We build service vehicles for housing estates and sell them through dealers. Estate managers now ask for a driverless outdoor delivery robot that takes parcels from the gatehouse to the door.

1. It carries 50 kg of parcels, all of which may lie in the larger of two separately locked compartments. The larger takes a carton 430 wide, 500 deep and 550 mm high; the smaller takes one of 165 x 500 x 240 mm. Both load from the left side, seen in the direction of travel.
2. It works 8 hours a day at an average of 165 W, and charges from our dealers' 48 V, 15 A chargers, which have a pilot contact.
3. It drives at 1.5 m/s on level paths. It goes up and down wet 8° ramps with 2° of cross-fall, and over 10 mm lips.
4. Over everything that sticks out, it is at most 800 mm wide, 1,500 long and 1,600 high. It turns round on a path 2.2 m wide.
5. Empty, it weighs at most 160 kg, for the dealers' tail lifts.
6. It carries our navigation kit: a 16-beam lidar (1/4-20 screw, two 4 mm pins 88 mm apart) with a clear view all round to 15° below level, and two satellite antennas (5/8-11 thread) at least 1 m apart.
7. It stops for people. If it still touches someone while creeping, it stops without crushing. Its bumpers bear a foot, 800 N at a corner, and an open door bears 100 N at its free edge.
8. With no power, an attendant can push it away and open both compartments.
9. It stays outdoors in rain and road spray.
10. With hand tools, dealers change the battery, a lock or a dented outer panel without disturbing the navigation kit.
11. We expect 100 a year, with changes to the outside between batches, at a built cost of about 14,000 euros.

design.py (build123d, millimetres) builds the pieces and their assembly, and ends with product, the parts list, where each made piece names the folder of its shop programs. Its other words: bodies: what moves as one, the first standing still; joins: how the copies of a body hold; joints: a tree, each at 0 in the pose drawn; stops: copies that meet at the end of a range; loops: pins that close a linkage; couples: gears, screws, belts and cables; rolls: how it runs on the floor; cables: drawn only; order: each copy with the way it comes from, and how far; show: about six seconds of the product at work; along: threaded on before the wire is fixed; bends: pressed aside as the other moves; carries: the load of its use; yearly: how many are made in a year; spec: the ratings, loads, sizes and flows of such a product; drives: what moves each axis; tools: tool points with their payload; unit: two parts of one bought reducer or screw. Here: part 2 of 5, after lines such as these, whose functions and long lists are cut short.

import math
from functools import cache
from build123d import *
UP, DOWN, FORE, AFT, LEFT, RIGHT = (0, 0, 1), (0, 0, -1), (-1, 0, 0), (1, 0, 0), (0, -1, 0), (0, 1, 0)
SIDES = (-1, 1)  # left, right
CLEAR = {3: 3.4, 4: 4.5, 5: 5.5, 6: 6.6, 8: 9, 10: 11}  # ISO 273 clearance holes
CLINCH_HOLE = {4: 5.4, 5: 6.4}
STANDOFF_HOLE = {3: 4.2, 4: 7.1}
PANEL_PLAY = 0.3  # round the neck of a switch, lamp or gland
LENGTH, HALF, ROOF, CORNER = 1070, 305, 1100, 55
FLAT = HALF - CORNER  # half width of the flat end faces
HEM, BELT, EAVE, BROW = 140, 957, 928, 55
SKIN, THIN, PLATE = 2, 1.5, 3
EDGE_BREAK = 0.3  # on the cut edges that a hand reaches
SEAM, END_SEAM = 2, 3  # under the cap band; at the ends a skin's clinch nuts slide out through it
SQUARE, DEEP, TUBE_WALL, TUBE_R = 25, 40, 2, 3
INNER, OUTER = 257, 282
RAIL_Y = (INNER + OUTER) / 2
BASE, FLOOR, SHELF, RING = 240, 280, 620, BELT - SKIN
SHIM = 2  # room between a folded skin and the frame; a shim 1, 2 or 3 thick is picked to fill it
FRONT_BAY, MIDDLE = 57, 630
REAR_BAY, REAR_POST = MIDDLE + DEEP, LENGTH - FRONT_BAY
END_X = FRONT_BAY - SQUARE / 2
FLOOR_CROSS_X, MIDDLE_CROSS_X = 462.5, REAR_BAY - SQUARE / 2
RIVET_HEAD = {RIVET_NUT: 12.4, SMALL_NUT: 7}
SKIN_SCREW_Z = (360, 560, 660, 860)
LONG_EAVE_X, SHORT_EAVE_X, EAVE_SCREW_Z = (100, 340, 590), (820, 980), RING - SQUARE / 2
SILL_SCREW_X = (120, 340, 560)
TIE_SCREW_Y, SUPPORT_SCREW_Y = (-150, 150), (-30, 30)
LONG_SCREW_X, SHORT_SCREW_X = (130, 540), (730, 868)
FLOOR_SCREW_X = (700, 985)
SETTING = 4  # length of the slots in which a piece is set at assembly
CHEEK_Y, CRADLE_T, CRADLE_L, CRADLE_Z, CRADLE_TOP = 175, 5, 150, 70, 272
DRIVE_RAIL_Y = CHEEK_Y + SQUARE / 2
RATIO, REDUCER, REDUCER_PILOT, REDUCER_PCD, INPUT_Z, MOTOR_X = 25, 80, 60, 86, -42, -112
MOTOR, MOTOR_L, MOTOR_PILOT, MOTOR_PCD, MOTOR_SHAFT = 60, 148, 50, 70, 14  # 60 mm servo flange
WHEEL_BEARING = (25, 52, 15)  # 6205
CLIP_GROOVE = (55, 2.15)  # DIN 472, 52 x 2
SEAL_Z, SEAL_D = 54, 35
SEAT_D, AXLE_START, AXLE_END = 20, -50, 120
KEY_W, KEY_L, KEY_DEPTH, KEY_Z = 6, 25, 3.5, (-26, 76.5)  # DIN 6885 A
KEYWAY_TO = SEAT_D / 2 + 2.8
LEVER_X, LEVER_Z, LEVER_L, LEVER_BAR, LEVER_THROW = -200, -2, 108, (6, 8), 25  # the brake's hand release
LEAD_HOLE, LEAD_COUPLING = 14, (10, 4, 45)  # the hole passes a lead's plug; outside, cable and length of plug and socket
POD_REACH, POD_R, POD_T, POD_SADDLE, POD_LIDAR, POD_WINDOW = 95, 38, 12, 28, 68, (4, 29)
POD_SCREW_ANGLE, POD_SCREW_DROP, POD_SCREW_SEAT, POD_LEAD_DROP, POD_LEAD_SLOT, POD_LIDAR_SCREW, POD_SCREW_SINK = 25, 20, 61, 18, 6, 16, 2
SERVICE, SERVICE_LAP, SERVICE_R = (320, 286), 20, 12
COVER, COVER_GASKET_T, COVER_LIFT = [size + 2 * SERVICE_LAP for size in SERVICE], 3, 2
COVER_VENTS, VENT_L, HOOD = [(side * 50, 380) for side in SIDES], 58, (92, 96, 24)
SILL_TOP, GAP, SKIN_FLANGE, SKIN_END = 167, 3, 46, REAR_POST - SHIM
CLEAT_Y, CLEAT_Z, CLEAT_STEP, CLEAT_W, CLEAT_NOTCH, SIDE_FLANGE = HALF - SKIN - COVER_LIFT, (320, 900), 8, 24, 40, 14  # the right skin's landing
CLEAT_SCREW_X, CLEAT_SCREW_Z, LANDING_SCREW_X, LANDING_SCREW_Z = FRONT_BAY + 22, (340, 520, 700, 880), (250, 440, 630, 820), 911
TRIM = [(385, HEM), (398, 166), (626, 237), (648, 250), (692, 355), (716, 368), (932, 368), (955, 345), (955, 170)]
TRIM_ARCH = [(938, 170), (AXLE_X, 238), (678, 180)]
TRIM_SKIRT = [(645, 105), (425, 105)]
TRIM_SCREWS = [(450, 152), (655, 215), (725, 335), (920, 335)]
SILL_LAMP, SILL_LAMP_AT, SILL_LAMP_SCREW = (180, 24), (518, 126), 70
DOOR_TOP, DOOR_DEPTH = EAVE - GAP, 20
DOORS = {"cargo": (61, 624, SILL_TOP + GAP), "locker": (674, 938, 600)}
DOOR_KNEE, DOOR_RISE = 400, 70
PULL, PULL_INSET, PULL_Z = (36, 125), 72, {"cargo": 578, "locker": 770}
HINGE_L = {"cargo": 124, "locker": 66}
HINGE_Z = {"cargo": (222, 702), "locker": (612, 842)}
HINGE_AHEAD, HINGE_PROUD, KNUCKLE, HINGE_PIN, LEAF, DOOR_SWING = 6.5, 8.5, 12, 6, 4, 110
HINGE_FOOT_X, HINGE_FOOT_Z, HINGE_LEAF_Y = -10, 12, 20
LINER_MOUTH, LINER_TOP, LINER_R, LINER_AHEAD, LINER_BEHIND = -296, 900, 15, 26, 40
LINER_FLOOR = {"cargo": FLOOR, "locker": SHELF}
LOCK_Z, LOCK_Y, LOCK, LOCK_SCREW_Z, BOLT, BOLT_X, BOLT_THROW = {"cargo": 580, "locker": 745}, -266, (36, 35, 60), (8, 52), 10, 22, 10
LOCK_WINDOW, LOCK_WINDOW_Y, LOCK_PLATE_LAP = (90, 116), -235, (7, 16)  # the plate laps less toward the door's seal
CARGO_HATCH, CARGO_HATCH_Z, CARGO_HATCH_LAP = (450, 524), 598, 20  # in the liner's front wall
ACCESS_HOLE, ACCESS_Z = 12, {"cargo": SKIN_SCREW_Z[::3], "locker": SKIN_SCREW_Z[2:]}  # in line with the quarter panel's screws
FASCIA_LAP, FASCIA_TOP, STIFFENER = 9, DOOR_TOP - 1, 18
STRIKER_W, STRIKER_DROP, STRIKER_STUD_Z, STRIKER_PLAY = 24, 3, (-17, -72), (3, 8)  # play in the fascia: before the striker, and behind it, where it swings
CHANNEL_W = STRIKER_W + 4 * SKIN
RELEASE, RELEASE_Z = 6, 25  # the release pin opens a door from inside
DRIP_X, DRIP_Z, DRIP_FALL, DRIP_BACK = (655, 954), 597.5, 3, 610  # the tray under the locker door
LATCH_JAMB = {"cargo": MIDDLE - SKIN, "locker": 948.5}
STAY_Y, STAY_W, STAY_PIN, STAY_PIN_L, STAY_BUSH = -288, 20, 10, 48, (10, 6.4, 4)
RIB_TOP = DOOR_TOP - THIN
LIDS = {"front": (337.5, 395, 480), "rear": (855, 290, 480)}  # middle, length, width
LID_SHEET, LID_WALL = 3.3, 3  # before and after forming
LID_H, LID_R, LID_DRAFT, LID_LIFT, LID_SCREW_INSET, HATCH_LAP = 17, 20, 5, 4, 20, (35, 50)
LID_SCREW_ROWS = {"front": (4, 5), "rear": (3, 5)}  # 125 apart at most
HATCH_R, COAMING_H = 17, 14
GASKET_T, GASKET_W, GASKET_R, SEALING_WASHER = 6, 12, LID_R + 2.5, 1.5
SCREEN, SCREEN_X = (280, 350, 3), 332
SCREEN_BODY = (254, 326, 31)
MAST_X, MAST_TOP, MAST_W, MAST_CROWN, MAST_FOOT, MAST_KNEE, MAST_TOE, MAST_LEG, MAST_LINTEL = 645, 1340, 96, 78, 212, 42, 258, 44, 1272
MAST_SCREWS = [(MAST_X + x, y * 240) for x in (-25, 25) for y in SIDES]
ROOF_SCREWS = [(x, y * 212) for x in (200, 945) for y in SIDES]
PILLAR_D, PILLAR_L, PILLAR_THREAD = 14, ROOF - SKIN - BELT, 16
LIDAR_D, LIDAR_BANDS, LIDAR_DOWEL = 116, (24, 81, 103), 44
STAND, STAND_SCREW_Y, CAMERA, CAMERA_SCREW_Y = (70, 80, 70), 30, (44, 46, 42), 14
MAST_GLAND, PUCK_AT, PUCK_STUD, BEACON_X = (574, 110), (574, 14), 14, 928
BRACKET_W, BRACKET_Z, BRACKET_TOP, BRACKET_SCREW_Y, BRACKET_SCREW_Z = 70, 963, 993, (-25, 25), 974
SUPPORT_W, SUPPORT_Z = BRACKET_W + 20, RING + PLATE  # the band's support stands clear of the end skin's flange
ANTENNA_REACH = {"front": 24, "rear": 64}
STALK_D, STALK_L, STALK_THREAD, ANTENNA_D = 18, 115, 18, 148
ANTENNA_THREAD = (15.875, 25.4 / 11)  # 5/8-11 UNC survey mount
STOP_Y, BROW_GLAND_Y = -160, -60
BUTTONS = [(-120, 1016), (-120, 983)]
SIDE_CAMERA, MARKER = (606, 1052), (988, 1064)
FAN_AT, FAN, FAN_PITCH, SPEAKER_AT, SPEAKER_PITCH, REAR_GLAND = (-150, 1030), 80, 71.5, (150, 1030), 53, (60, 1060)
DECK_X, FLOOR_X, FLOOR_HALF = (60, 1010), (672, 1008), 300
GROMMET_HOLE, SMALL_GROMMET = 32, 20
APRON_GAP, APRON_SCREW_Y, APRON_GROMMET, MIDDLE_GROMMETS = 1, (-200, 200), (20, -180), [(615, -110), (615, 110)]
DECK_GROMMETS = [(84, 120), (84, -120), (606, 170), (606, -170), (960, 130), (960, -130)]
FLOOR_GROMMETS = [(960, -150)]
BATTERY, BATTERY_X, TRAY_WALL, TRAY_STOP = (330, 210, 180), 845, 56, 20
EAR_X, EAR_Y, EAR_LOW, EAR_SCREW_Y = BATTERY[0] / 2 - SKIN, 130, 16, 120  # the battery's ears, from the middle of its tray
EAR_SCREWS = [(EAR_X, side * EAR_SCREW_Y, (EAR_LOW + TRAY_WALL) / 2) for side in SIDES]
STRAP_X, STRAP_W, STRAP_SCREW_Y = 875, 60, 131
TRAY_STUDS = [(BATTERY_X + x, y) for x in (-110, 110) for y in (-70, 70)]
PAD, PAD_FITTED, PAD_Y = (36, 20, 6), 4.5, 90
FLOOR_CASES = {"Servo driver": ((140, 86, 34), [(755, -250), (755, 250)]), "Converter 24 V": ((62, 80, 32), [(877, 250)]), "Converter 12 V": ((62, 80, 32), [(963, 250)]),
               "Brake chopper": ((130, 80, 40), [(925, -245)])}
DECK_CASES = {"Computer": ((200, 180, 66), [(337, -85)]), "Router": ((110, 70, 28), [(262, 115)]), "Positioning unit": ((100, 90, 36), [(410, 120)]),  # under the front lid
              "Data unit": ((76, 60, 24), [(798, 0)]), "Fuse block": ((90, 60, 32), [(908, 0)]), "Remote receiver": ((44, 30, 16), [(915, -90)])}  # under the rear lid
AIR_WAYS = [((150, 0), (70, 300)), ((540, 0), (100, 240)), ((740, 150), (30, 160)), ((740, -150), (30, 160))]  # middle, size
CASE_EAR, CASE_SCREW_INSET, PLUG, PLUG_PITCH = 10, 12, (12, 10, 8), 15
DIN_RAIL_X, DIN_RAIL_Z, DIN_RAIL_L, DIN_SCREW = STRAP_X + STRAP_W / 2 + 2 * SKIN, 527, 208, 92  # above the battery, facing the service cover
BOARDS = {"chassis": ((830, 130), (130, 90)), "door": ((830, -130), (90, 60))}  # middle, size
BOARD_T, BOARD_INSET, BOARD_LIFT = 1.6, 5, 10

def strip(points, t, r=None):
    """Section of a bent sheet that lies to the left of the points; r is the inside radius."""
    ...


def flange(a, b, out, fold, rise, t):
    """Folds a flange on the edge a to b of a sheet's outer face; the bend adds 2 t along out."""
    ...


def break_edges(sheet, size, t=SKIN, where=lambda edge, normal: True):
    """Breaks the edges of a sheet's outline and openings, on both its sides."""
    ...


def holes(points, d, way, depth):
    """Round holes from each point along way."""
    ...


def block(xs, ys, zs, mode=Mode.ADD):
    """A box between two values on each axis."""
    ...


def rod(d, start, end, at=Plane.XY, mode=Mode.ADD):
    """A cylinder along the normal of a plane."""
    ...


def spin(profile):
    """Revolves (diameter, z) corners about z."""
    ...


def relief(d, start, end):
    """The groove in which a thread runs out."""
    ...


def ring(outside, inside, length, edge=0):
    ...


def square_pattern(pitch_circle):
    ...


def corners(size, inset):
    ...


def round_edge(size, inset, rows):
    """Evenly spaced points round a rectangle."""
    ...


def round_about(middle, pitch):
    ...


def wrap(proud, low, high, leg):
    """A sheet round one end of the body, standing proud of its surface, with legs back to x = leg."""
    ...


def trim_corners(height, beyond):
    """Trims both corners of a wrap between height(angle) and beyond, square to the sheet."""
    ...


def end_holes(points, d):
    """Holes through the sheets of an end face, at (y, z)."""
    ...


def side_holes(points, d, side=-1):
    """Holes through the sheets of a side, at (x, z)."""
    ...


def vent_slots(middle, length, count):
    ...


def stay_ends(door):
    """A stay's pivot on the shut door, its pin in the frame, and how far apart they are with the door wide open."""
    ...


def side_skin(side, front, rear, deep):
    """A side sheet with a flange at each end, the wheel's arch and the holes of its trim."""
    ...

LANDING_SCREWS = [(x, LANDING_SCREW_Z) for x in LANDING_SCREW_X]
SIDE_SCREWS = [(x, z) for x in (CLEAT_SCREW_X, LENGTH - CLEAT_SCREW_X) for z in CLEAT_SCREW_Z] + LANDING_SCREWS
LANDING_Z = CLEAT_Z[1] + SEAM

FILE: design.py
def make_side_gasket():
    front, top = FRONT_BAY + CLEAT_STEP + SKIN, EAVE - SEAM - SKIN
    with BuildPart() as part:
        ys = (HALF - SKIN - COVER_GASKET_T, HALF - SKIN)
        block((front, LENGTH - front), ys, (CLEAT_Z[0], top))
        block((front + CLEAT_W - SKIN, LENGTH - front - CLEAT_W + SKIN), ys, (CLEAT_Z[0], LANDING_Z), Mode.SUBTRACT)
        holes([(x, HALF - SKIN, z) for x, z in SIDE_SCREWS], CLEAR[5], LEFT, COVER_GASKET_T)
    return part.part


def make_skin_cleat():
    """An angle on a right corner post; its slope leads the skin's flange on. Turned over, it serves the rear post, and its notch passes the shelf's rail."""
    (low, high), knee, shoulder = CLEAT_Z, Vector(FRONT_BAY, OUTER + 1), Vector(FRONT_BAY + CLEAT_STEP, CLEAT_Y)
    with BuildPart() as part:
        section = strip([shoulder + Vector(CLEAT_W, 0), shoulder, knee, (FRONT_BAY, HALF - SKIN_FLANGE)], SKIN)
        extrude(Plane.XY.offset(low) * section, high - low, dir=UP)
        with Locations(Plane(knee + Vector(0, 0, (low + high) / 2), x_dir=UP, z_dir=shoulder - knee).offset(5)):
            Box(CLEAT_NOTCH, CLEAT_NOTCH, CLEAT_NOTCH, align=(Align.CENTER, Align.CENTER, Align.MAX), mode=Mode.SUBTRACT)
        holes([(FRONT_BAY, RAIL_Y, z) for z in SKIN_SCREW_Z], CLEAR[5], AFT, SKIN)
        holes([(CLEAT_SCREW_X, CLEAT_Y, z) for z in CLEAT_SCREW_Z], CLINCH_HOLE[4], LEFT, SKIN)
    return part.part


def make_eave_strip():
    """It rises behind the cap band to the top rails, so that the seam sheds water, and lands the right skin's upper edge."""
    ledge, front = EAVE - SEAM, FRONT_BAY + 3 * SKIN
    with BuildPart() as part:
        section = strip([(CLEAT_Y, LANDING_Z), (CLEAT_Y, ledge), (OUTER + SKIN, ledge), (OUTER + SKIN, RING - TUBE_R)], SKIN)
        extrude(Plane.YZ.offset(front) * section, LENGTH - 2 * front, dir=AFT)
        with BuildSketch(Plane.XZ.offset(-OUTER)), Locations(*[(x, EAVE_SCREW_Z) for x in LONG_EAVE_X + SHORT_EAVE_X]):
            SlotCenterToCenter(SETTING, CLEAR[5])
        extrude(amount=-SKIN, mode=Mode.SUBTRACT)
        holes([(x, CLEAT_Y, z) for x, z in LANDING_SCREWS], CLINCH_HOLE[4], LEFT, SKIN)
    return part.part


def make_quarter_panel(edge=EDGE_BREAK):
    """Its hidden screws are reached through the liners' rear walls and the service opening."""
    front, rear, low = DOORS["locker"]
    outside, inboard = (-HALF, SKIN - HALF), (-OUTER - 3, 1 - INNER)
    with BuildPart() as part:
        side_skin(-1, MIDDLE - SKIN, SKIN_END, SKIN_FLANGE)
        block((MIDDLE - SKIN, SKIN_END), inboard, (HEM, FLOOR + 10), Mode.SUBTRACT)
        block((REAR_BAY, SKIN_END), inboard, (SHELF - SQUARE - 5, SHELF + 5), Mode.SUBTRACT)
        holes([(MIDDLE - SKIN, -RAIL_Y, z) for z in SKIN_SCREW_Z], CLEAR[5], AFT, LENGTH)
        block((REAR_BAY - 0.5, rear + GAP), outside, (low - GAP, EAVE), Mode.SUBTRACT)
        block((DRIP_X[0] - 1, DRIP_X[1] + 1), outside, (DRIP_Z - DRIP_FALL - 2 * THIN, low - GAP), Mode.SUBTRACT)  # the drip tray runs out here
        for z in HINGE_Z["locker"]:  # the hinges' knuckles and their pins' heads pass here
            block((front - HINGE_AHEAD - KNUCKLE / 2 - 0.5, front), outside, (z - 1, z + HINGE_L["locker"] + 4), Mode.SUBTRACT)
        break_edges(part, edge)
    return part.part


def make_skin_shim():
    pitch = SKIN_SCREW_Z[1] - SKIN_SCREW_Z[0]
    with BuildPart() as part:
        with BuildSketch(), Locations((pitch / 2, 0)):
            RectangleRounded(pitch + 20, SQUARE - 2 * TUBE_R, 3)
        extrude(amount=SHIM)
        holes([(0, 0), (pitch, 0)], CLEAR[5], UP, SHIM)
    return part.part


def make_sill(edge=EDGE_BREAK):
    front, rear = DOORS["cargo"][0] + 1, MIDDLE - SKIN - 1
    with BuildPart() as part:
        section = strip([(-OUTER - SKIN, FLOOR - FASCIA_LAP - 1), (-OUTER - SKIN, SILL_TOP), (-HALF, SILL_TOP), (-HALF, HEM)], SKIN)
        extrude(Plane.YZ.offset(front) * section, rear - front, dir=AFT)
        holes([(x, -OUTER, BASE + DEEP / 2) for x in SILL_SCREW_X], CLEAR[5], LEFT, SKIN)
        side_holes(TRIM_SCREWS[:1], CLINCH_HOLE[4])
        break_edges(part, edge)
    return part.part


def make_arch_trim():
    x, z = SILL_LAMP_AT
    with BuildPart() as part:
        with BuildSketch(Plane.XZ) as outline:
            with BuildLine():
                Polyline(TRIM_ARCH[2], *TRIM_SKIRT, *TRIM, TRIM_ARCH[0])
                ThreePointArc(*TRIM_ARCH)
            make_face()
            fillet([v for v in outline.vertices() if v.Y > 300], 25)
        extrude(amount=PLATE, dir=LEFT)
        holes([(x, 0, z) for x, z in TRIM_SCREWS], CLEAR[5], LEFT, PLATE)
        holes([(x + side * SILL_LAMP_SCREW, 0, z) for side in SIDES], CLEAR[4], LEFT, PLATE)
        holes([(x, 0, z)], LEAD_HOLE, LEFT, PLATE)
    return part.part


def pod_arm(proud):
    """A hood for a corner lidar, about the axis of the body's corner; it saddles a skin that stands proud."""
    with BuildPart() as part:
        with BuildSketch():
            with Locations((POD_REACH, 0)):
                Circle(POD_R)
                Rectangle(POD_REACH - 30, 2 * POD_R, align=(Align.MAX, Align.CENTER))
        extrude(amount=-POD_T)
        fillet(part.edges().group_by(Axis.Z)[-1], 8)
        block((30, 62), (3 - POD_R, POD_R - 3), (-POD_SADDLE, -POD_T))
        holes([(POD_REACH, 0, -POD_T)], POD_LIDAR + 1, DOWN, POD_SADDLE)
        rod(2 * (CORNER + proud), -POD_SADDLE, 0, mode=Mode.SUBTRACT)
        block((30, 44), (-POD_R, POD_R), (-POD_SADDLE, 0), Mode.SUBTRACT)
        for side in SIDES:  # it is screwed on from outside, past the lidar
            way = Vector(1, 0, 0).rotate(Axis.Z, side * POD_SCREW_ANGLE)
            seat = way * POD_SCREW_SEAT + Vector(0, 0, -POD_SCREW_DROP)
            holes([seat], CLEAR[4], -way, 10)
            holes([seat], 8.5, way, 15)
        rod(LEAD_HOLE - 0.4, CORNER - SKIN - 1, CORNER + proud + 1, Plane((0, 0, -POD_LEAD_DROP), z_dir=AFT))  # locates the arm, and bushes the lead
        with BuildSketch(Plane.YZ.offset(CORNER - SKIN - 1)):  # the lead is laid in from below
            SlotCenterPoint((0, -POD_SADDLE), (0, -POD_LEAD_DROP), POD_LEAD_SLOT)
        extrude(amount=14, mode=Mode.SUBTRACT)
        with Locations(*[(POD_REACH, side * POD_LIDAR_SCREW) for side in SIDES]):
            CounterBoreHole(CLEAR[3] / 2, 3.2, POD_SCREW_SINK, POD_T)
    return part.part


def make_pod_arm():
    return pod_arm(0)


def make_low_pod_arm():
    return pod_arm(SKIN)


# ---------------------------------------------------------------- doors and liners

def liner_box(door):
    """Front, rear, floor and top of a liner."""
    return DOORS[door][0] + LINER_AHEAD, DOORS[door][1] - LINER_BEHIND, LINER_FLOOR[door], LINER_TOP


def liner_outline(door, out, y):
    front, rear, low, top = liner_box(door)
    with BuildSketch(Plane.XZ.offset(-y)) as outline:
        with Locations(((front + rear) / 2, (low + top) / 2)):
            RectangleRounded(rear - front + 2 * out, top - low + 2 * out, LINER_R + THIN + out)
    return outline.sketch


def liner_screws(door):
    return [(x, side * RAIL_Y, LINER_FLOOR[door] + THIN) for x in (LONG_SCREW_X if door == "cargo" else SHORT_SCREW_X) for side in SIDES]


def lock_face(door):
    """The inner face of a liner's rear wall, on which the lock's plate lies."""
    return liner_box(door)[1] - THIN


def lock_screws(door):
    return [(lock_face(door) - THIN, LOCK_Y + 6, LOCK_Z[door] + z) for z in LOCK_SCREW_Z]


LOCK_MIDDLE = (LOCK_WINDOW_Y, LOCK[2] / 2)  # of the window, above the lock's foot
LOCK_PLATE_SCREWS = [(LOCK_MIDDLE[0] + y, LOCK_MIDDLE[1] + z) for y, z in corners((LOCK_WINDOW[0] - 4, LOCK_WINDOW[1] + 2 * LOCK_PLATE_LAP[1]), 8)]
HATCH_COVER = [size + 2 * CARGO_HATCH_LAP for size in CARGO_HATCH]
HATCH_SCREWS = [(y, CARGO_HATCH_Z + z) for y, z in round_edge(HATCH_COVER, CARGO_HATCH_LAP / 2, (3, 3))]
HATCH_FACE = liner_box("cargo")[0] + THIN


def plate_screws(door):
    return [(lock_face(door), y, LOCK_Z[door] + z) for y, z in LOCK_PLATE_SCREWS]


def access_holes(door):
    return [(lock_face(door), -RAIL_Y, z) for z in ACCESS_Z[door]]


def liner(door):
    """The lock comes out through the window in its rear wall."""
    extrude(liner_outline(door, 0, OUTER), OUTER - LINER_MOUTH, dir=LEFT)
    extrude(liner_outline(door, -THIN, OUTER), OUTER - LINER_MOUTH, dir=LEFT, mode=Mode.SUBTRACT)
    holes(liner_screws(door), CLEAR[5], DOWN, THIN)
    with BuildSketch(Plane.YZ.offset(lock_face(door))) as window, Locations((LOCK_MIDDLE[0], LOCK_Z[door] + LOCK_MIDDLE[1])):
        RectangleRounded(*LOCK_WINDOW, 5)
    extrude(window.sketch, THIN, dir=AFT, mode=Mode.SUBTRACT)
    holes(plate_screws(door), CLINCH_HOLE[4], AFT, THIN)
    holes(access_holes(door), ACCESS_HOLE, AFT, THIN)


def make_lock_plate():
    """Carries a lock, which is set in its slots, and closes the liner's window; the release pin stands through it."""
    near, far = LOCK_PLATE_LAP
    with BuildPart() as part:
        with BuildSketch(Plane.YZ):
            with Locations((LOCK_MIDDLE[0] + (far - near) / 2, LOCK_MIDDLE[1])):
                RectangleRounded(LOCK_WINDOW[0] + near + far, LOCK_WINDOW[1] + 2 * far, 6)
            with Locations(*[(LOCK_Y + 6, z) for z in LOCK_SCREW_Z]):
                SlotCenterToCenter(SETTING, CLEAR[4], mode=Mode.SUBTRACT)
            with Locations((LOCK_Y, RELEASE_Z + BOLT_THROW / 2)):
                RectangleRounded(RELEASE + SETTING + 2, RELEASE + BOLT_THROW + 4, 3, mode=Mode.SUBTRACT)
        extrude(amount=-THIN)
        holes([(0, y, z) for y, z in LOCK_PLATE_SCREWS], CLEAR[4], FORE, THIN)
    return part.part


def make_hatch_cover():
    with BuildPart() as part:
        with BuildSketch(Plane.YZ.offset(HATCH_FACE)), Locations((0, CARGO_HATCH_Z)):
            RectangleRounded(*HATCH_COVER, SERVICE_R)
        extrude(amount=THIN)
        holes([(HATCH_FACE, y, z) for y, z in HATCH_SCREWS], CLEAR[5], AFT, THIN)
    return part.part


def liner_back(door):
    with BuildPart() as part:
        extrude(liner_outline(door, 0, OUTER), THIN, dir=RIGHT)
    return part.part


def make_cargo_liner():
    """The hatch in its front wall opens on the sonars, the couplings and the front skin's upper screws."""
    with BuildPart() as part:
        liner("cargo")
        with BuildSketch(Plane.YZ.offset(HATCH_FACE)), Locations((0, CARGO_HATCH_Z)):
            RectangleRounded(*CARGO_HATCH, SERVICE_R)
        extrude(amount=-THIN, mode=Mode.SUBTRACT)
        holes([(HATCH_FACE, y, z) for y, z in HATCH_SCREWS], CLINCH_HOLE[4], FORE, THIN)
    return part.part


def make_locker_liner():
    with BuildPart() as part:
        liner("locker")
    return part.part


def make_cargo_back():
    return liner_back("cargo")


def make_locker_back():
    return liner_back("locker")


def fascia(door, rear):
    """Closes the frame round a liner's mouth; the striker passes through its slot, and the stay through its notch."""
    sheet, (x, _, z), (pivot, pin, reach) = (-OUTER - THIN, -OUTER), striker_at(door), stay_ends(door)
    block((DOORS[door][0] + 0.5, rear), sheet, (LINER_FLOOR[door] - FASCIA_LAP, FASCIA_TOP))
    extrude(liner_outline(door, 0.1, -OUTER), THIN, dir=LEFT, mode=Mode.SUBTRACT)
    block((x - STRIKER_W / 2 - STRIKER_PLAY[0], x + STRIKER_W / 2 + STRIKER_PLAY[1]), sheet, (z - PLATE - SETTING, z + SETTING), Mode.SUBTRACT)
    block((pivot.X - STAY_W, pivot.X + (pin - pivot).normalized().X * reach + STAY_W), sheet, (LINER_TOP + 6, FASCIA_TOP), Mode.SUBTRACT)


def make_cargo_fascia():
    with BuildPart() as part:
        fascia("cargo", LATCH_JAMB["cargo"] - 1)
    return part.part


def make_locker_fascia(edge=EDGE_BREAK):
    """Its foot is a tray that leads what passes the door's gaps out through the quarter panel; a flange closes its rear edge."""
    face, rear, low = -OUTER - THIN, LATCH_JAMB["locker"] - THIN, SHELF - FASCIA_LAP
    with BuildPart() as part:
        fascia("locker", rear)
        section = strip([(face, DRIP_BACK), (face, DRIP_Z), (-HALF - 1, DRIP_Z - DRIP_FALL)], THIN)
        extrude(Plane.YZ.offset(DRIP_X[0]) * section, DRIP_X[1] - DRIP_X[0], dir=AFT)
        block((DOORS["locker"][0] + 0.5, rear), (face, -OUTER), (DRIP_BACK, low))
        flange((rear, -OUTER, DRIP_BACK + GAP), (rear, -OUTER, FASCIA_TOP), AFT, LEFT, HALF - SKIN - OUTER - 0.5, THIN)
        break_edges(part, edge, THIN, lambda rim, _: rim.center().Z < DRIP_Z)  # the tray's lip
    return part.part


def leaf_screws(door):
    """Heights, from a hinge's foot, of the two screws in its door leaf."""
    return [HINGE_L[door] / 2 + side * HINGE_L[door] / 8 for side in SIDES]


def striker_at(door):
    return Vector(lock_face(door) + BOLT_X, THIN + SKIN - HALF, LOCK_Z[door] - STRIKER_DROP)


def leaf_holes(door):
    return [(DOORS[door][0], HINGE_LEAF_Y - HINGE_PROUD - HALF, z + dz) for z in HINGE_Z[door] for dz in leaf_screws(door)]


def door_pan(door):
    front, rear, low = DOORS[door]
    foot = [(DOOR_KNEE, low), (rear, low + DOOR_RISE)] if door == "cargo" else [(rear, low)]
    with BuildPart() as part:
        with BuildSketch(Plane.XZ.offset(HALF)) as face:
            Polygon((front, low), *foot, (rear, DOOR_TOP), (front, DOOR_TOP), align=None)
            offset(amount=-2 * THIN, kind=Kind.INTERSECTION)
        extrude(amount=THIN, dir=RIGHT)
        middle = Vector((front + rear) / 2, -HALF, (low + DOOR_TOP) / 2)
        for edge in face.sketch.edges():
            along = edge.tangent_at(0)
            out = along.cross(Vector(RIGHT))
            flange(edge @ 0 + along, edge @ 1 - along, out if out.dot(edge.center() - middle) > 0 else -out, RIGHT, DOOR_DEPTH, THIN)
        with BuildSketch(Plane.XZ.offset(HALF)), Locations((rear - PULL_INSET, PULL_Z[door])):
            RectangleRounded(PULL[0] + 4.4, PULL[1] + 4.4, 8.2)
        extrude(amount=-THIN, mode=Mode.SUBTRACT)
        holes(leaf_holes(door), CLEAR[4], AFT, THIN)
    return part.part


def make_cargo_door():
    return door_pan("cargo")


def make_locker_door():
    return door_pan("locker")


def stiffener(door):
    """An angle, bonded into a door's front edge, that spreads the hinges' load."""
    x, y, low = DOORS[door][0] + THIN, THIN - HALF, DOORS[door][2] + 8
    with BuildPart() as part:
        extrude(Plane.XY.offset(low) * strip([(x, y + STIFFENER), (x, y), (x + STIFFENER, y)], PLATE), DOOR_TOP - 8 - low, dir=UP)
        holes(leaf_holes(door), CLEAR[4], AFT, THIN + PLATE)
    return part.part


def make_cargo_stiffener():
    return stiffener("cargo")


def make_locker_stiffener():
    return stiffener("locker")


def latch_channel(door):
    """A channel, bonded into a door's rear edge, that carries the striker and holds both corners on the seal."""
    x, y = striker_at(door).X, THIN - HALF
    low = DOORS[door][2] + 8 + (DOOR_RISE if door == "cargo" else 0)
    with BuildPart() as part:
        section = strip([(x - CHANNEL_W / 2, y + STIFFENER), (x - CHANNEL_W / 2, y), (x + CHANNEL_W / 2, y), (x + CHANNEL_W / 2, y + STIFFENER)], SKIN)
        extrude(Plane.XY.offset(low) * section, RIB_TOP - STIFFENER - 1 - low, dir=UP)
        holes([striker_at(door) + Vector(0, 0, z) for z in STRIKER_STUD_Z], 4, LEFT, SKIN)
    return part.part


def make_cargo_channel():
    return latch_channel("cargo")


def make_locker_channel():
    return latch_channel("locker")


def top_rib(door):
    """An angle, bonded under a door's top flange, with an ear for the stay's stud."""
    front, rear, y, pivot = DOORS[door][0] + STIFFENER + 4, DOORS[door][1] - 8, THIN - HALF, stay_ends(door)[0]
    with BuildPart() as part:
        extrude(Plane.YZ.offset(front) * strip([(y + STIFFENER, RIB_TOP), (y, RIB_TOP), (y, RIB_TOP - STIFFENER)], PLATE), rear - front, dir=AFT)
        with BuildSketch(Plane.XY.offset(RIB_TOP)), Locations((pivot.X, STAY_Y + 1)):
            RectangleRounded(30, STIFFENER, 6)
        extrude(amount=-PLATE)
        holes([(pivot.X, STAY_Y, RIB_TOP)], 6, DOWN, PLATE)
    return part.part


def make_cargo_rib():
    return top_rib("cargo")


def make_locker_rib():
    return top_rib("locker")


def stay(door):
    """A link whose slot runs on the frame's pin, between two sprung friction washers; the slot's far end stops the open door."""
    pivot, pin, reach = stay_ends(door)
    near, far, tip = round((pin - pivot).length) - 4, reach - 0.2, round(reach) + 4
    with BuildPart() as part:
        with BuildSketch():
            SlotCenterPoint((tip / 2, 0), (tip, 0), STAY_W)
            SlotCenterPoint(((near + far) / 2, 0), (far, 0), STAY_PIN + 0.4, mode=Mode.SUBTRACT)
            Circle((STAY_BUSH[0] + 0.3) / 2, mode=Mode.SUBTRACT)
        extrude(amount=PLATE)
    return part.part


def make_cargo_stay():
    return stay("cargo")


def make_locker_stay():
    return stay("locker")


def make_door_pull():
    """A recessed cup, glued in from behind; z = 0 is the door's inner face."""
    with BuildPart() as part:
        with BuildSketch():
            RectangleRounded(PULL[0] + 14, PULL[1] + 24, 10)
        extrude(amount=-2)
        with BuildSketch(Plane.XY.offset(THIN)):
            RectangleRounded(PULL[0] + 4, PULL[1] + 4, 8)
        extrude(amount=-20)
        with BuildSketch(Plane.XY.offset(THIN)):
            RectangleRounded(*PULL, 6)
        extrude(amount=-18, mode=Mode.SUBTRACT)
        block((PULL[0] / 2 - 7, PULL[0] / 2 + 1), (6 - PULL[1] / 2, PULL[1] / 2 - 6), (-1, THIN))  # finger lip
    return part.part


def make_striker():
    catch = LOCK_Y + BOLT / 2 + 0.3 - striker_at("cargo").Y
    with BuildPart() as part:
        section = strip([(catch + 7, 0), (0, 0), (0, STRIKER_STUD_Z[1] - 10)], PLATE)
        extrude(Plane.YZ * section, STRIKER_W / 2, both=True)
        block((-BOLT / 2 - 2.5, BOLT / 2 + 2.5), (catch - BOLT - 3, catch), (-PLATE, 0), Mode.SUBTRACT)
        with BuildSketch(Plane.XZ), Locations(*[(0, z) for z in STRIKER_STUD_Z]):
            SlotCenterToCenter(SETTING, CLEAR[4], rotation=90)
        extrude(amount=-PLATE, mode=Mode.SUBTRACT)
    return part.part


# ---------------------------------------------------------------- roof cap and mast

BROW_PLANE = Plane((BROW / 2, 0, ROOF - BROW / 2), x_dir=(1, 0, 1), z_dir=(-1, 0, 1))


def lid_holes(lid):
    return round_edge(LIDS[lid][1:], LID_SCREW_INSET, LID_SCREW_ROWS[lid])


def lid_screws(lid):
    return [(LIDS[lid][0] + x, y) for x, y in lid_holes(lid)]


def hatch_size(lid):
    return [size - 2 * lap for size, lap in zip(LIDS[lid][1:], HATCH_LAP)]


def make_roof_plate(edge=EDGE_BREAK):
    slope = BROW * math.sqrt(2)
    with BuildPart() as part:
        extrude(Plane.XZ * strip([(LENGTH, ROOF), (BROW, ROOF), (0, ROOF - BROW)], SKIN), HALF, both=True)
        fillet(part.edges().filter_by(Axis.Z).group_by(Axis.X)[-1], CORNER)
        with BuildSketch(BROW_PLANE):  # the brow's ends follow the rounded corners
            with Locations((-2, 0)):
                Rectangle(slope, 2 * HALF + 2)
            Rectangle(slope, 2 * FLAT, mode=Mode.SUBTRACT)
            with Locations(*[(slope / 2 - 2, side * FLAT) for side in SIDES]):
                Ellipse(slope - 2, CORNER, mode=Mode.SUBTRACT)
        extrude(amount=-SKIN, mode=Mode.SUBTRACT)
        for y, d in ((STOP_Y, 22), (BROW_GLAND_Y, 12)):
            holes([BROW_PLANE.from_local_coords((0, y))], d + PANEL_PLAY, -BROW_PLANE.z_dir, SKIN)
        with BuildSketch(Plane.XY.offset(ROOF)):
            for lid in LIDS:
                with Locations((LIDS[lid][0], 0)):
                    RectangleRounded(*hatch_size(lid), HATCH_R)
        extrude(amount=-SKIN, mode=Mode.SUBTRACT)
        for points, d in ((MAST_SCREWS + ROOF_SCREWS, CLEAR[6]), (lid_screws("front") + lid_screws("rear"), STANDOFF_HOLE[4]), ([MAST_GLAND], 20 + PANEL_PLAY),
                          ([PUCK_AT], 12 + PANEL_PLAY), ([(MAST_X, side * STAND_SCREW_Y) for side in SIDES], 4), ([(MAST_X, 0)], SMALL_GROMMET)):
            holes([(x, y, ROOF) for x, y in points], d, DOWN, SKIN)
        break_edges(part, edge, where=lambda _, normal: normal.Z > 0.5)  # its underside is welded to the bands
    return part.part


def coaming(lid):
    """A collar, welded into a hatch, that stands above any water on the roof."""
    with BuildPart() as part:
        with BuildSketch():
            RectangleRounded(*[size - 0.4 for size in hatch_size(lid)], HATCH_R - 0.2)
            offset(amount=-THIN, mode=Mode.SUBTRACT)
        extrude(amount=COAMING_H)
    return part.part


def make_front_coaming():
    return coaming("front")


def make_rear_coaming():
    return coaming("rear")


def brow_height(angle):
    """Where the underside of the brow meets the band's corner."""
    c = math.cos(math.radians(angle))
    return ROOF - BROW + CORNER * (1 - c) - SKIN * math.sqrt(2) * (1 - c * c / 2) - 0.1


def make_cap_band(edge=EDGE_BREAK):
    top = ROOF - SKIN
    with BuildPart() as part:
        wrap(0, EAVE, top, LENGTH - CORNER)
        for xs in ((-1, FRONT_BAY), (REAR_POST, LENGTH)):
            block(xs, (-HALF - 1, HALF + 1), (EAVE, BELT + END_SEAM), Mode.SUBTRACT)
        block((-1, 10), (-FLAT, FLAT), (brow_height(0), ROOF), Mode.SUBTRACT)
        break_edges(part, edge, where=lambda rim, _: rim.center().Z <= BELT + END_SEAM or rim.center().X <= SKIN and rim.length > FLAT)  # the rest lies in welds
        trim_corners(brow_height, ROOF + 5)
        block((CORNER, CORNER + 2), (-HALF - 1, HALF + 1), (brow_height(90), ROOF), Mode.SUBTRACT)
        end_holes(BUTTONS, 12 + PANEL_PLAY)
        end_holes([(y, BRACKET_SCREW_Z) for y in BRACKET_SCREW_Y], CLEAR[6])
        for side in SIDES:
            side_holes([SIDE_CAMERA], 18 + PANEL_PLAY, side)
            side_holes([MARKER], 12 + PANEL_PLAY, side)
    return part.part

def make_rear_cap_band(edge=EDGE_BREAK):
    with BuildPart() as part:
        wrap(0, BELT + END_SEAM, ROOF - SKIN, CORNER)
        end_holes([(y, BRACKET_SCREW_Z) for y in BRACKET_SCREW_Y], CLEAR[6])
        end_holes([REAR_GLAND], 12 + PANEL_PLAY)
        end_holes(round_about(FAN_AT, FAN_PITCH) + round_about(SPEAKER_AT, SPEAKER_PITCH), CLEAR[4])
        vent_slots(FAN_AT, VENT_L, 7)
        vent_slots(SPEAKER_AT, 40, 5)
        break_edges(part, edge)
    return part.part


def lid_body(lid, inset):
    """The outside of a roof lid, or its inside; the rim lies on z = 0."""
    _, length, width = LIDS[lid]
    with BuildPart() as body:
        with BuildSketch():
            RectangleRounded(length - 2 * inset, width - 2 * inset, LID_R - inset)
        extrude(amount=LID_H - inset, taper=LID_DRAFT)
        fillet(body.edges().group_by(Axis.Z)[-1], 2 * LID_WALL + 1 - inset)
    return body.part


def roof_lid(lid):
    add(lid_body(lid, 0))
    add(lid_body(lid, LID_WALL), mode=Mode.SUBTRACT)
    holes([(x, y, LID_H) for x, y in lid_holes(lid)], CLEAR[5], DOWN, LID_WALL)


SCREEN_WINDOW = (SCREEN_X - LIDS["front"][0], SCREEN_BODY[0] + 2, SCREEN_BODY[1] + 2, 5)  # middle, length, width, radius


def make_front_lid():
    with BuildPart() as part:
        roof_lid("front")
        with BuildSketch(Plane.XY.offset(LID_H)), Locations((SCREEN_WINDOW[0], 0)):
            RectangleRounded(*SCREEN_WINDOW[1:])
        extrude(amount=-LID_WALL, mode=Mode.SUBTRACT)
    return part.part


BEACON_HOLE = (BEACON_X - LIDS["rear"][0], 0, 18.5)


def make_rear_lid():
    with BuildPart() as part:
        roof_lid("rear")
        holes([(*BEACON_HOLE[:2], LID_H)], BEACON_HOLE[2], DOWN, LID_WALL)
    return part.part


def gasket_size(lid):
    return [size + 2 * (GASKET_R - LID_R) for size in LIDS[lid][1:]]


def lid_gasket(lid):
    with BuildPart() as part:
        with BuildSketch():
            RectangleRounded(*gasket_size(lid), GASKET_R)
            offset(amount=-GASKET_W, mode=Mode.SUBTRACT)
        extrude(amount=GASKET_T)
    return part.part


def make_front_gasket():
    return lid_gasket("front")


def make_rear_gasket():
    return lid_gasket("rear")


def make_pillar():
    with BuildPart() as part:
        rod(PILLAR_D, 0, PILLAR_L)
        chamfer(part.edges().filter_by(GeomType.CIRCLE), 0.5)
        for z, way in ((0, UP), (PILLAR_L, DOWN)):
            holes([(0, 0, z)], 6, way, PILLAR_THREAD)
            holes([(0, 0, z)], 5, way, PILLAR_THREAD + 4)
    return part.part


MAST_H = MAST_TOP - ROOF
MAST_HALF_LINE = [(MAST_TOE, PLATE), (MAST_FOOT, PLATE), (MAST_FOOT, MAST_KNEE), (MAST_CROWN, MAST_H)]
MAST_LINE = MAST_HALF_LINE + [(-y, z) for y, z in reversed(MAST_HALF_LINE)]


def make_mast_strap(edge=EDGE_BREAK):
    with BuildPart() as part:
        extrude(Plane.YZ * strip(MAST_LINE, PLATE), MAST_W / 2 - SKIN, both=True)
        holes([(x - MAST_X, y, 0) for x, y in MAST_SCREWS], CLEAR[6], UP, PLATE)
        holes([(0, 0, MAST_H)], 7, DOWN, PLATE)
        holes([(0, side * LIDAR_DOWEL, MAST_H) for side in SIDES], 4.2, DOWN, PLATE)
        break_edges(part, edge, PLATE)
    return part.part


def make_mast_cheek(edge=EDGE_BREAK):
    lean = (MAST_FOOT - MAST_CROWN) / (MAST_H - MAST_KNEE)
    lintel, inside = MAST_LINTEL - ROOF, MAST_FOOT - MAST_LEG
    inner = [(inside + lean * (MAST_KNEE - PLATE), PLATE), (inside - lean * (lintel - MAST_KNEE), lintel)]
    with BuildPart() as part:
        with BuildSketch(Plane.YZ) as outline:
            Polygon(*inner[::-1], *MAST_LINE[1:-1], *[(-y, z) for y, z in inner], align=None)
            fillet([v for v in outline.vertices() if v.Y > lintel - 1], 2 * PLATE)
        extrude(amount=SKIN / 2, both=True)
        break_edges(part, edge)
    return part.part


def make_camera_stand():
    with BuildPart() as part:
        with BuildSketch():
            RectangleRounded(*STAND[:2], 10)
        extrude(amount=STAND[2], taper=3)
        fillet(part.edges().group_by(Axis.Z)[-1], 4)
        with BuildSketch():
            RectangleRounded(STAND[0] - 6, STAND[1] - 6, 7)
        extrude(amount=STAND[2] - 3, taper=3, mode=Mode.SUBTRACT)
        for side in SIDES:
            block((-5, 5), (side * (STAND_SCREW_Y - 5), side * (STAND[1] / 2 - 2)), (0, 16))
        holes([(0, side * STAND_SCREW_Y, 0) for side in SIDES], 2.8, UP, 16)
        holes([(0, side * CAMERA_SCREW_Y, STAND[2]) for side in SIDES], CLEAR[3], DOWN, 3)
        holes([(0, 0, STAND[2])], 12, DOWN, 3)
    return part.part


def antenna_bracket(end):
    reach = ANTENNA_REACH[end]
    with BuildPart() as part:
        extrude(Plane.XZ * strip([(0, BRACKET_Z), (0, BRACKET_TOP), (-reach - 14, BRACKET_TOP)], PLATE), BRACKET_W / 2, both=True)
        chamfer(part.edges().filter_by(Axis.Z).group_by(Axis.X)[0], 16)
        holes([(0, y, BRACKET_SCREW_Z) for y in BRACKET_SCREW_Y], CLEAR[5], FORE, PLATE)
        holes([(-reach, 0, BRACKET_TOP)], CLEAR[8], DOWN, PLATE)
    return part.part


def make_front_bracket():
    return antenna_bracket("front")


def make_rear_bracket():
    return antenna_bracket("rear")


def make_band_support():
    """An angle on the top tie that backs the cap band at an antenna's bracket. It is set in slots, and its lip leads the cap on."""
    with BuildPart() as part:
        section = strip([(SKIN + 8, BRACKET_SCREW_Z + 32), (SKIN, BRACKET_SCREW_Z + 15), (SKIN, SUPPORT_Z), (FRONT_BAY, SUPPORT_Z)], PLATE)
        extrude(Plane.XZ * section, SUPPORT_W / 2, both=True)
        holes([(SKIN, y, BRACKET_SCREW_Z) for y in BRACKET_SCREW_Y], CLINCH_HOLE[5], AFT, PLATE)
        with BuildSketch(Plane.XY.offset(SUPPORT_Z)), Locations(*[(END_X, y) for y in SUPPORT_SCREW_Y]):
            SlotCenterToCenter(SETTING, CLEAR[4])
        extrude(amount=PLATE, mode=Mode.SUBTRACT)
    return part.part


def make_support_shim():
    with BuildPart() as part:
        with BuildSketch(Plane.XY.offset(RING)), Locations((END_X, 0)):
            RectangleRounded(SQUARE, SUPPORT_W, 3)
        extrude(amount=SUPPORT_Z - RING)
        holes([(END_X, y, RING) for y in SUPPORT_SCREW_Y], CLEAR[4], UP, PLATE)
    return part.part


STALK_RELIEF, STALK_TAP = (12.5, STALK_L, STALK_L + 4), 18
STALK_TOP = [(STALK_D, STALK_L), (ANTENNA_THREAD[0], STALK_L), (ANTENNA_THREAD[0], STALK_L + STALK_THREAD - 1.5), (ANTENNA_THREAD[0] - 3, STALK_L + STALK_THREAD)]


def make_antenna_stalk():
    with BuildPart() as part:
        spin([(0, 0), (STALK_D - 1, 0), (STALK_D, 0.5), *STALK_TOP, (0, STALK_L + STALK_THREAD)])
        relief(*STALK_RELIEF)
        holes([(0, 0, 0)], 8, UP, STALK_TAP)
        holes([(0, 0, 0)], 6.8, UP, STALK_TAP + 5)
    return part.part


# ---------------------------------------------------------------- decks and boards

def case_holes(size):
    return [(side * (size[0] / 2 + CASE_EAR - 4.5), side * (size[1] / 2 - CASE_SCREW_INSET)) for side in SIDES]


def case_screws(cases):
    return [(x + dx, y + dy) for size, middles in cases.values() for x, y in middles for dx, dy in case_holes(size)]


def board_holes(board):
    size = BOARDS[board][1]
    return corners(size, BOARD_INSET) + [(0, side * (size[1] / 2 - BOARD_INSET)) for side in SIDES if board == "chassis"]


def board_screws(board):
    x, y = BOARDS[board][0]
    return [(x + dx, y + dy) for dx, dy in board_holes(board)]


STAY_PINS = [(stay_ends(door)[1].X, -RAIL_Y) for door in DOORS]
DECK_SCREWS = [(x, side * RAIL_Y) for x in LONG_SCREW_X + SHORT_SCREW_X for side in SIDES]
FLOOR_SCREWS = [(x, side * DRIVE_RAIL_Y) for x in FLOOR_SCREW_X for side in SIDES]
DIN_SCREWS = [(side * DIN_SCREW, DIN_RAIL_Z) for side in SIDES]
STRAP_SCREWS = [(STRAP_X, side * STRAP_SCREW_Y) for side in SIDES]


def make_deck():
    with BuildPart() as part:
        with BuildSketch():
            with Locations((sum(DECK_X) / 2, 0)):
                RectangleRounded(DECK_X[1] - DECK_X[0], 2 * OUTER, 6)
            for middle, size in AIR_WAYS:
                with Locations(middle):
                    RectangleRounded(*size, 12, mode=Mode.SUBTRACT)
            with Locations(*[(x, -OUTER) for x, _ in STAY_PINS]):  # notches for the heads of the stays' pins
                RectangleRounded(SQUARE, 2 * SQUARE, 6, mode=Mode.SUBTRACT)
        extrude(amount=SKIN)
        for points, d in ((DECK_SCREWS, CLEAR[5]), (case_screws(DECK_CASES), CLINCH_HOLE[4]), (MAST_SCREWS + ROOF_SCREWS, CLEAR[6]), (DECK_GROMMETS, GROMMET_HOLE),
                          (board_screws("chassis") + board_screws("door"), STANDOFF_HOLE[3])):
            holes(points, d, UP, SKIN)
    return part.part


def make_rear_floor():
    with BuildPart() as part:
        with BuildSketch(), Locations((sum(FLOOR_X) / 2, 0)):
            RectangleRounded(FLOOR_X[1] - FLOOR_X[0], 2 * FLOOR_HALF, 6)
        extrude(amount=PLATE)
        for points, d in ((FLOOR_SCREWS, CLEAR[5]), (TRAY_STUDS, CLEAR[4]), (case_screws(FLOOR_CASES), CLINCH_HOLE[4]), (STRAP_SCREWS, CLINCH_HOLE[5]),
                          (FLOOR_GROMMETS, GROMMET_HOLE)):
            holes(points, d, UP, PLATE)
    return part.part


def end_apron(tongue):
    """Closes the floor between an end skin and the next floor, round both posts."""
    edge = SKIN + APRON_GAP
    with BuildPart() as part:
        with BuildSketch(Plane.XY.offset(FLOOR)):
            with Locations((LENGTH / 2, 0)):
                RectangleRounded(LENGTH - 2 * edge, 2 * (HALF - edge), CORNER - edge)
            split(bisect_by=Plane.YZ.offset(CORNER), keep=Keep.BOTTOM)
            with Locations((END_X, 0)):
                Rectangle(tongue - END_X, 2 * (INNER - APRON_GAP), align=(Align.MIN, Align.CENTER))
            with Locations(*[(END_X - SQUARE / 2 - APRON_GAP, side * (RAIL_Y + LEAF / 2)) for side in SIDES]):
                Rectangle(2 * SQUARE, SQUARE + LEAF + 2 * APRON_GAP, align=(Align.MIN, Align.CENTER), mode=Mode.SUBTRACT)
        extrude(amount=SKIN)
        holes([(END_X, y, FLOOR) for y in APRON_SCREW_Y], CLEAR[5], UP, SKIN)
        holes([(*APRON_GROMMET, FLOOR)], SMALL_GROMMET, UP, SKIN)
    return part.part


def make_front_apron():
    return end_apron(liner_box("cargo")[0] - APRON_GAP)


def make_rear_apron():
    return end_apron(LENGTH - FLOOR_X[1] - APRON_GAP)


def make_middle_apron():
    front = liner_box("cargo")[1] + APRON_GAP
    with BuildPart() as part:
        block((front, FLOOR_X[0] - APRON_GAP), (APRON_GAP - INNER, INNER - APRON_GAP), (FLOOR, FLOOR + SKIN))
        block((front, MIDDLE - APRON_GAP), (-OUTER, OUTER), (FLOOR, FLOOR + SKIN))
        holes([(MIDDLE_CROSS_X, y, FLOOR) for y in APRON_SCREW_Y], CLEAR[5], UP, SKIN)
        holes([(x, y, FLOOR) for x, y in MIDDLE_GROMMETS], GROMMET_HOLE, UP, SKIN)
    return part.part


def make_battery_tray():
    """A runway, open to the rear; the battery's ears are screwed to the tabs of its walls."""
    front, rear, half = THIN - BATTERY[0] / 2 - 1, EAR_X - 2 * THIN, BATTERY[1] / 2 + 1
    with BuildPart() as part:
        block((front, rear), (THIN - half, half - THIN), (0, THIN))
        flange((front, THIN + 1 - half, 0), (front, half - THIN - 1, 0), FORE, UP, TRAY_STOP, THIN)
        for side in SIDES:
            flange((front + 1, side * (half - THIN), 0), (rear, side * (half - THIN), 0), (0, side, 0), UP, TRAY_WALL, THIN)
            flange((rear, side * half, EAR_LOW), (rear, side * half, TRAY_WALL), AFT, (0, side, 0), EAR_Y - half, THIN)
        holes([(x - BATTERY_X, y) for x, y in TRAY_STUDS], 4, UP, THIN)
        holes(EAR_SCREWS, CLINCH_HOLE[5], FORE, THIN)
    return part.part


def make_battery_strap():
    """A bridge that stays in place: the battery slides under its pads, and its upright flange carries the switchgear."""
    leg, top, toe = BATTERY[1] / 2 + 11, BATTERY[2] + THIN + PAD_FITTED + SKIN, STRAP_SCREW_Y + 10
    rail, half = DIN_RAIL_Z - FLOOR - PLATE, DIN_RAIL_L / 2 + 4
    with BuildPart() as part:
        section = strip([(toe, SKIN), (leg, SKIN), (leg, top), (-leg, top), (-leg, SKIN), (-toe, SKIN)], SKIN)
        extrude(Plane.YZ * section, STRAP_W / 2, both=True)
        flange((STRAP_W / 2, -half, top - SKIN), (STRAP_W / 2, half, top - SKIN), AFT, UP, rail + 20 - top, SKIN)
        holes([(0, y) for _, y in STRAP_SCREWS], CLEAR[5], UP, SKIN)
        holes([(DIN_RAIL_X - STRAP_X, y, rail) for y, _ in DIN_SCREWS], CLINCH_HOLE[4], FORE, SKIN)
    return part.part


def bare_board(board):
    with BuildPart() as part:
        with BuildSketch():
            Rectangle(*BOARDS[board][1])
            with Locations(*board_holes(board)):
                Circle(1.6, mode=Mode.SUBTRACT)
        extrude(amount=BOARD_T)
    return part.part


def make_chassis_board():
    return bare_board("chassis")


def make_door_board():
    return bare_board("door")


# ---------------------------------------------------------------- standard parts

def hexagon(across, start, end, mode=Mode.ADD):
    with BuildSketch(Plane.XY.offset(start)) as flats:
        RegularPolygon(across / 2, 6, major_radius=False)
    extrude(flats.sketch, end - start, dir=UP, mode=mode)


@cache
def make_cap_screw(d, length):
    head = {5: 8.5, 6: 10, 6.35: 9.5, 8: 13, 10: 16}[d]
    with BuildPart() as part:
        spin([(0, -length), (d - 1.2, -length), (d, 0.6 - length), (d, 0), (head, 0), (head, 0.9 * d), (0.9 * head, d), (0, d)])
        hexagon(0.8 * d, 0.45 * d, d, Mode.SUBTRACT)
    return part.part


@cache
def make_button_screw(d, length):
    head, high = {3: 5.7, 4: 7.6, 5: 9.5, 6: 10.5, 8: 14}[d], 0.55 * d
    with BuildPart() as part:
        spin([(0, -length), (0.77 * d, -length), (d, 0.12 * d - length), (d, 0), (head, 0), (head, 0.15 * high), (0.9 * head, 0.4 * high), (0.5 * head, high), (0, high)])
        hexagon(0.6 * d, 0.4 * high, high, Mode.SUBTRACT)
    return part.part


@cache
def make_tapping_screw(d, length):
    with BuildPart() as part:
        spin([(0, -length), (0.2 * d, -length), (d, 0.8 * d - length), (d, 0), (1.9 * d, 0), (1.9 * d, 0.48 * d), (1.25 * d, 0.83 * d), (0, 0.83 * d)])
    return part.part


@cache
def make_nut(d, across, high, collar=0):
    with BuildPart() as part:
        hexagon(across, 0, high)
        if collar:
            spin([(0, high), (0.94 * across, high), (0.8 * across, high + collar), (0, high + collar)])
        rod(d, 0, high + collar, mode=Mode.SUBTRACT)
    return part.part


@cache
def make_clinch_nut(d):
    with BuildPart() as part:
        body = {4: 7.9, 5: 8.7}[d]
        spin([(d, -0.9), (CLINCH_HOLE[d], -0.9), (CLINCH_HOLE[d], 0), (body, 0), (body, 2), (d, 2)])
    return part.part


@cache
def make_pin(d, length):
    with BuildPart() as part:
        rod(d, 0, length)
        chamfer(part.edges().group_by(Axis.Z)[-1], 0.4)
    return part.part


@cache
def make_rivet_nut(d, hole, length):
    head = RIVET_HEAD[hole]
    with BuildPart() as part:  # without the bulge that setting raises behind the wall
        spin([(d, 0), (head, 0), (hole, (hole - head) / 2), (hole, -length), (d, -length)])
    return part.part


def make_key():
    with BuildPart() as part:
        with BuildSketch():
            SlotOverall(KEY_L, KEY_W)
        extrude(amount=KEY_W)
    return part.part


def make_circlip():
    with BuildPart() as part:
        add(ring(CLIP_GROOVE[0], 47, 2))
        block((0, CLIP_GROOVE[0]), (-6, 6), (0, 2), Mode.SUBTRACT)
    return part.part


def make_e_clip():
    with BuildPart() as part:
        add(ring(16, 8, 1))
        block((0, 8), (-3.5, 3.5), (0, 1), Mode.SUBTRACT)
    return part.part


def make_shaft_seal():
    with BuildPart() as part:
        spin([(WHEEL_BEARING[1], 0), (WHEEL_BEARING[1], 7), (SEAL_D + 2, 7), (SEAL_D - 0.6, 2), (SEAL_D + 3, 1), (SEAL_D + 5, 5), (48, 5), (48, 0)])
    return part.part


def make_gland():
    with BuildPart() as part:
        spin([(0, -8), (12, -8), (12, 5.5), (16.7, 5.5), (16.7, 16), (15.9, 17), (12, 22), (0, 22)])
        hexagon(15, 0, 3.5)
        rod(6.5, -8, 22, mode=Mode.SUBTRACT)
    return part.part


def make_split_gland():
    with BuildPart() as part:
        spin([(0, -10), (20, -10), (20, 6), (24, 6), (24, 18), (16, 24), (0, 24)])
        hexagon(24, 0, 4)
        rod(6.5, -10, 24, mode=Mode.SUBTRACT)
    return part.part


def grommet(hole, t):
    with BuildPart() as part:
        spin([(hole - 4, 2), (hole + 4, 2), (hole + 4, 0), (hole, 0), (hole, -t), (hole + 2, -t), (hole, -t - 2), (hole - 4, -t - 2)])
    return part.part


# ---------------------------------------------------------------- bought units: drive and running gear

INPUT = Plane((0, 0, INPUT_Z), x_dir=RIGHT, z_dir=FORE)  # along the motor's shaft, toward the motor
MOTOR_FACE = INPUT.offset(-MOTOR_X)


def make_reducer_case():
    face = -CRADLE_T
    with BuildPart() as part:
        block((-REDUCER / 2, REDUCER / 2), (-REDUCER / 2, REDUCER / 2), (2 * INPUT_Z - face, face))
        chamfer(part.edges().filter_by(Axis.Z), 4)
        rod(REDUCER_PILOT, face, 3)
        rod(MOTOR + 2, REDUCER / 2, -MOTOR_X - 14, INPUT)
        with BuildSketch(MOTOR_FACE):
            RectangleRounded(MOTOR + 2, MOTOR + 2, 4)
        extrude(amount=-14)
        rod(36.2, -62, 3, mode=Mode.SUBTRACT)
        rod(52.2, -24.1, -11.9, mode=Mode.SUBTRACT)
        rod(26.2, 0, -MOTOR_X, INPUT, Mode.SUBTRACT)
        rod(40.2, -50.1, -37.9, MOTOR_FACE, Mode.SUBTRACT)
        rod(MOTOR_PILOT, -3.5, 0, MOTOR_FACE, Mode.SUBTRACT)
        holes([(x, y, face) for x, y in square_pattern(REDUCER_PCD)], 8, DOWN, 20)
        holes([MOTOR_FACE.from_local_coords(p) for p in square_pattern(MOTOR_PCD)], 5, AFT, 12)
    return part.part


def make_reducer_output():
    with BuildPart() as part:
        rod(36, -60, 2)
        rod(52, -24, -12)
        rod(SEAT_D, -60, 2, mode=Mode.SUBTRACT)
        block((0, KEYWAY_TO), (-KEY_W / 2, KEY_W / 2), (-60, 2), Mode.SUBTRACT)
    return part.part


def make_reducer_input():
    with BuildPart() as part:
        rod(26, 19 + MOTOR_X, -5, MOTOR_FACE)
        rod(40, -50, -38, MOTOR_FACE)
        rod(MOTOR_SHAFT, -32, 0, MOTOR_FACE, Mode.SUBTRACT)
        block((MOTOR_X, MOTOR_X + 32), (0, 9.3), (INPUT_Z - 2.5, INPUT_Z + 2.5), Mode.SUBTRACT)
    return part.part


MOTOR_SOCKETS = (30, 70, 132)  # phases, brake, encoder
LEVER_PIVOT = Plane((LEVER_X, 0, LEVER_Z), x_dir=UP, z_dir=LEFT)  # its x points outboard, along the lever
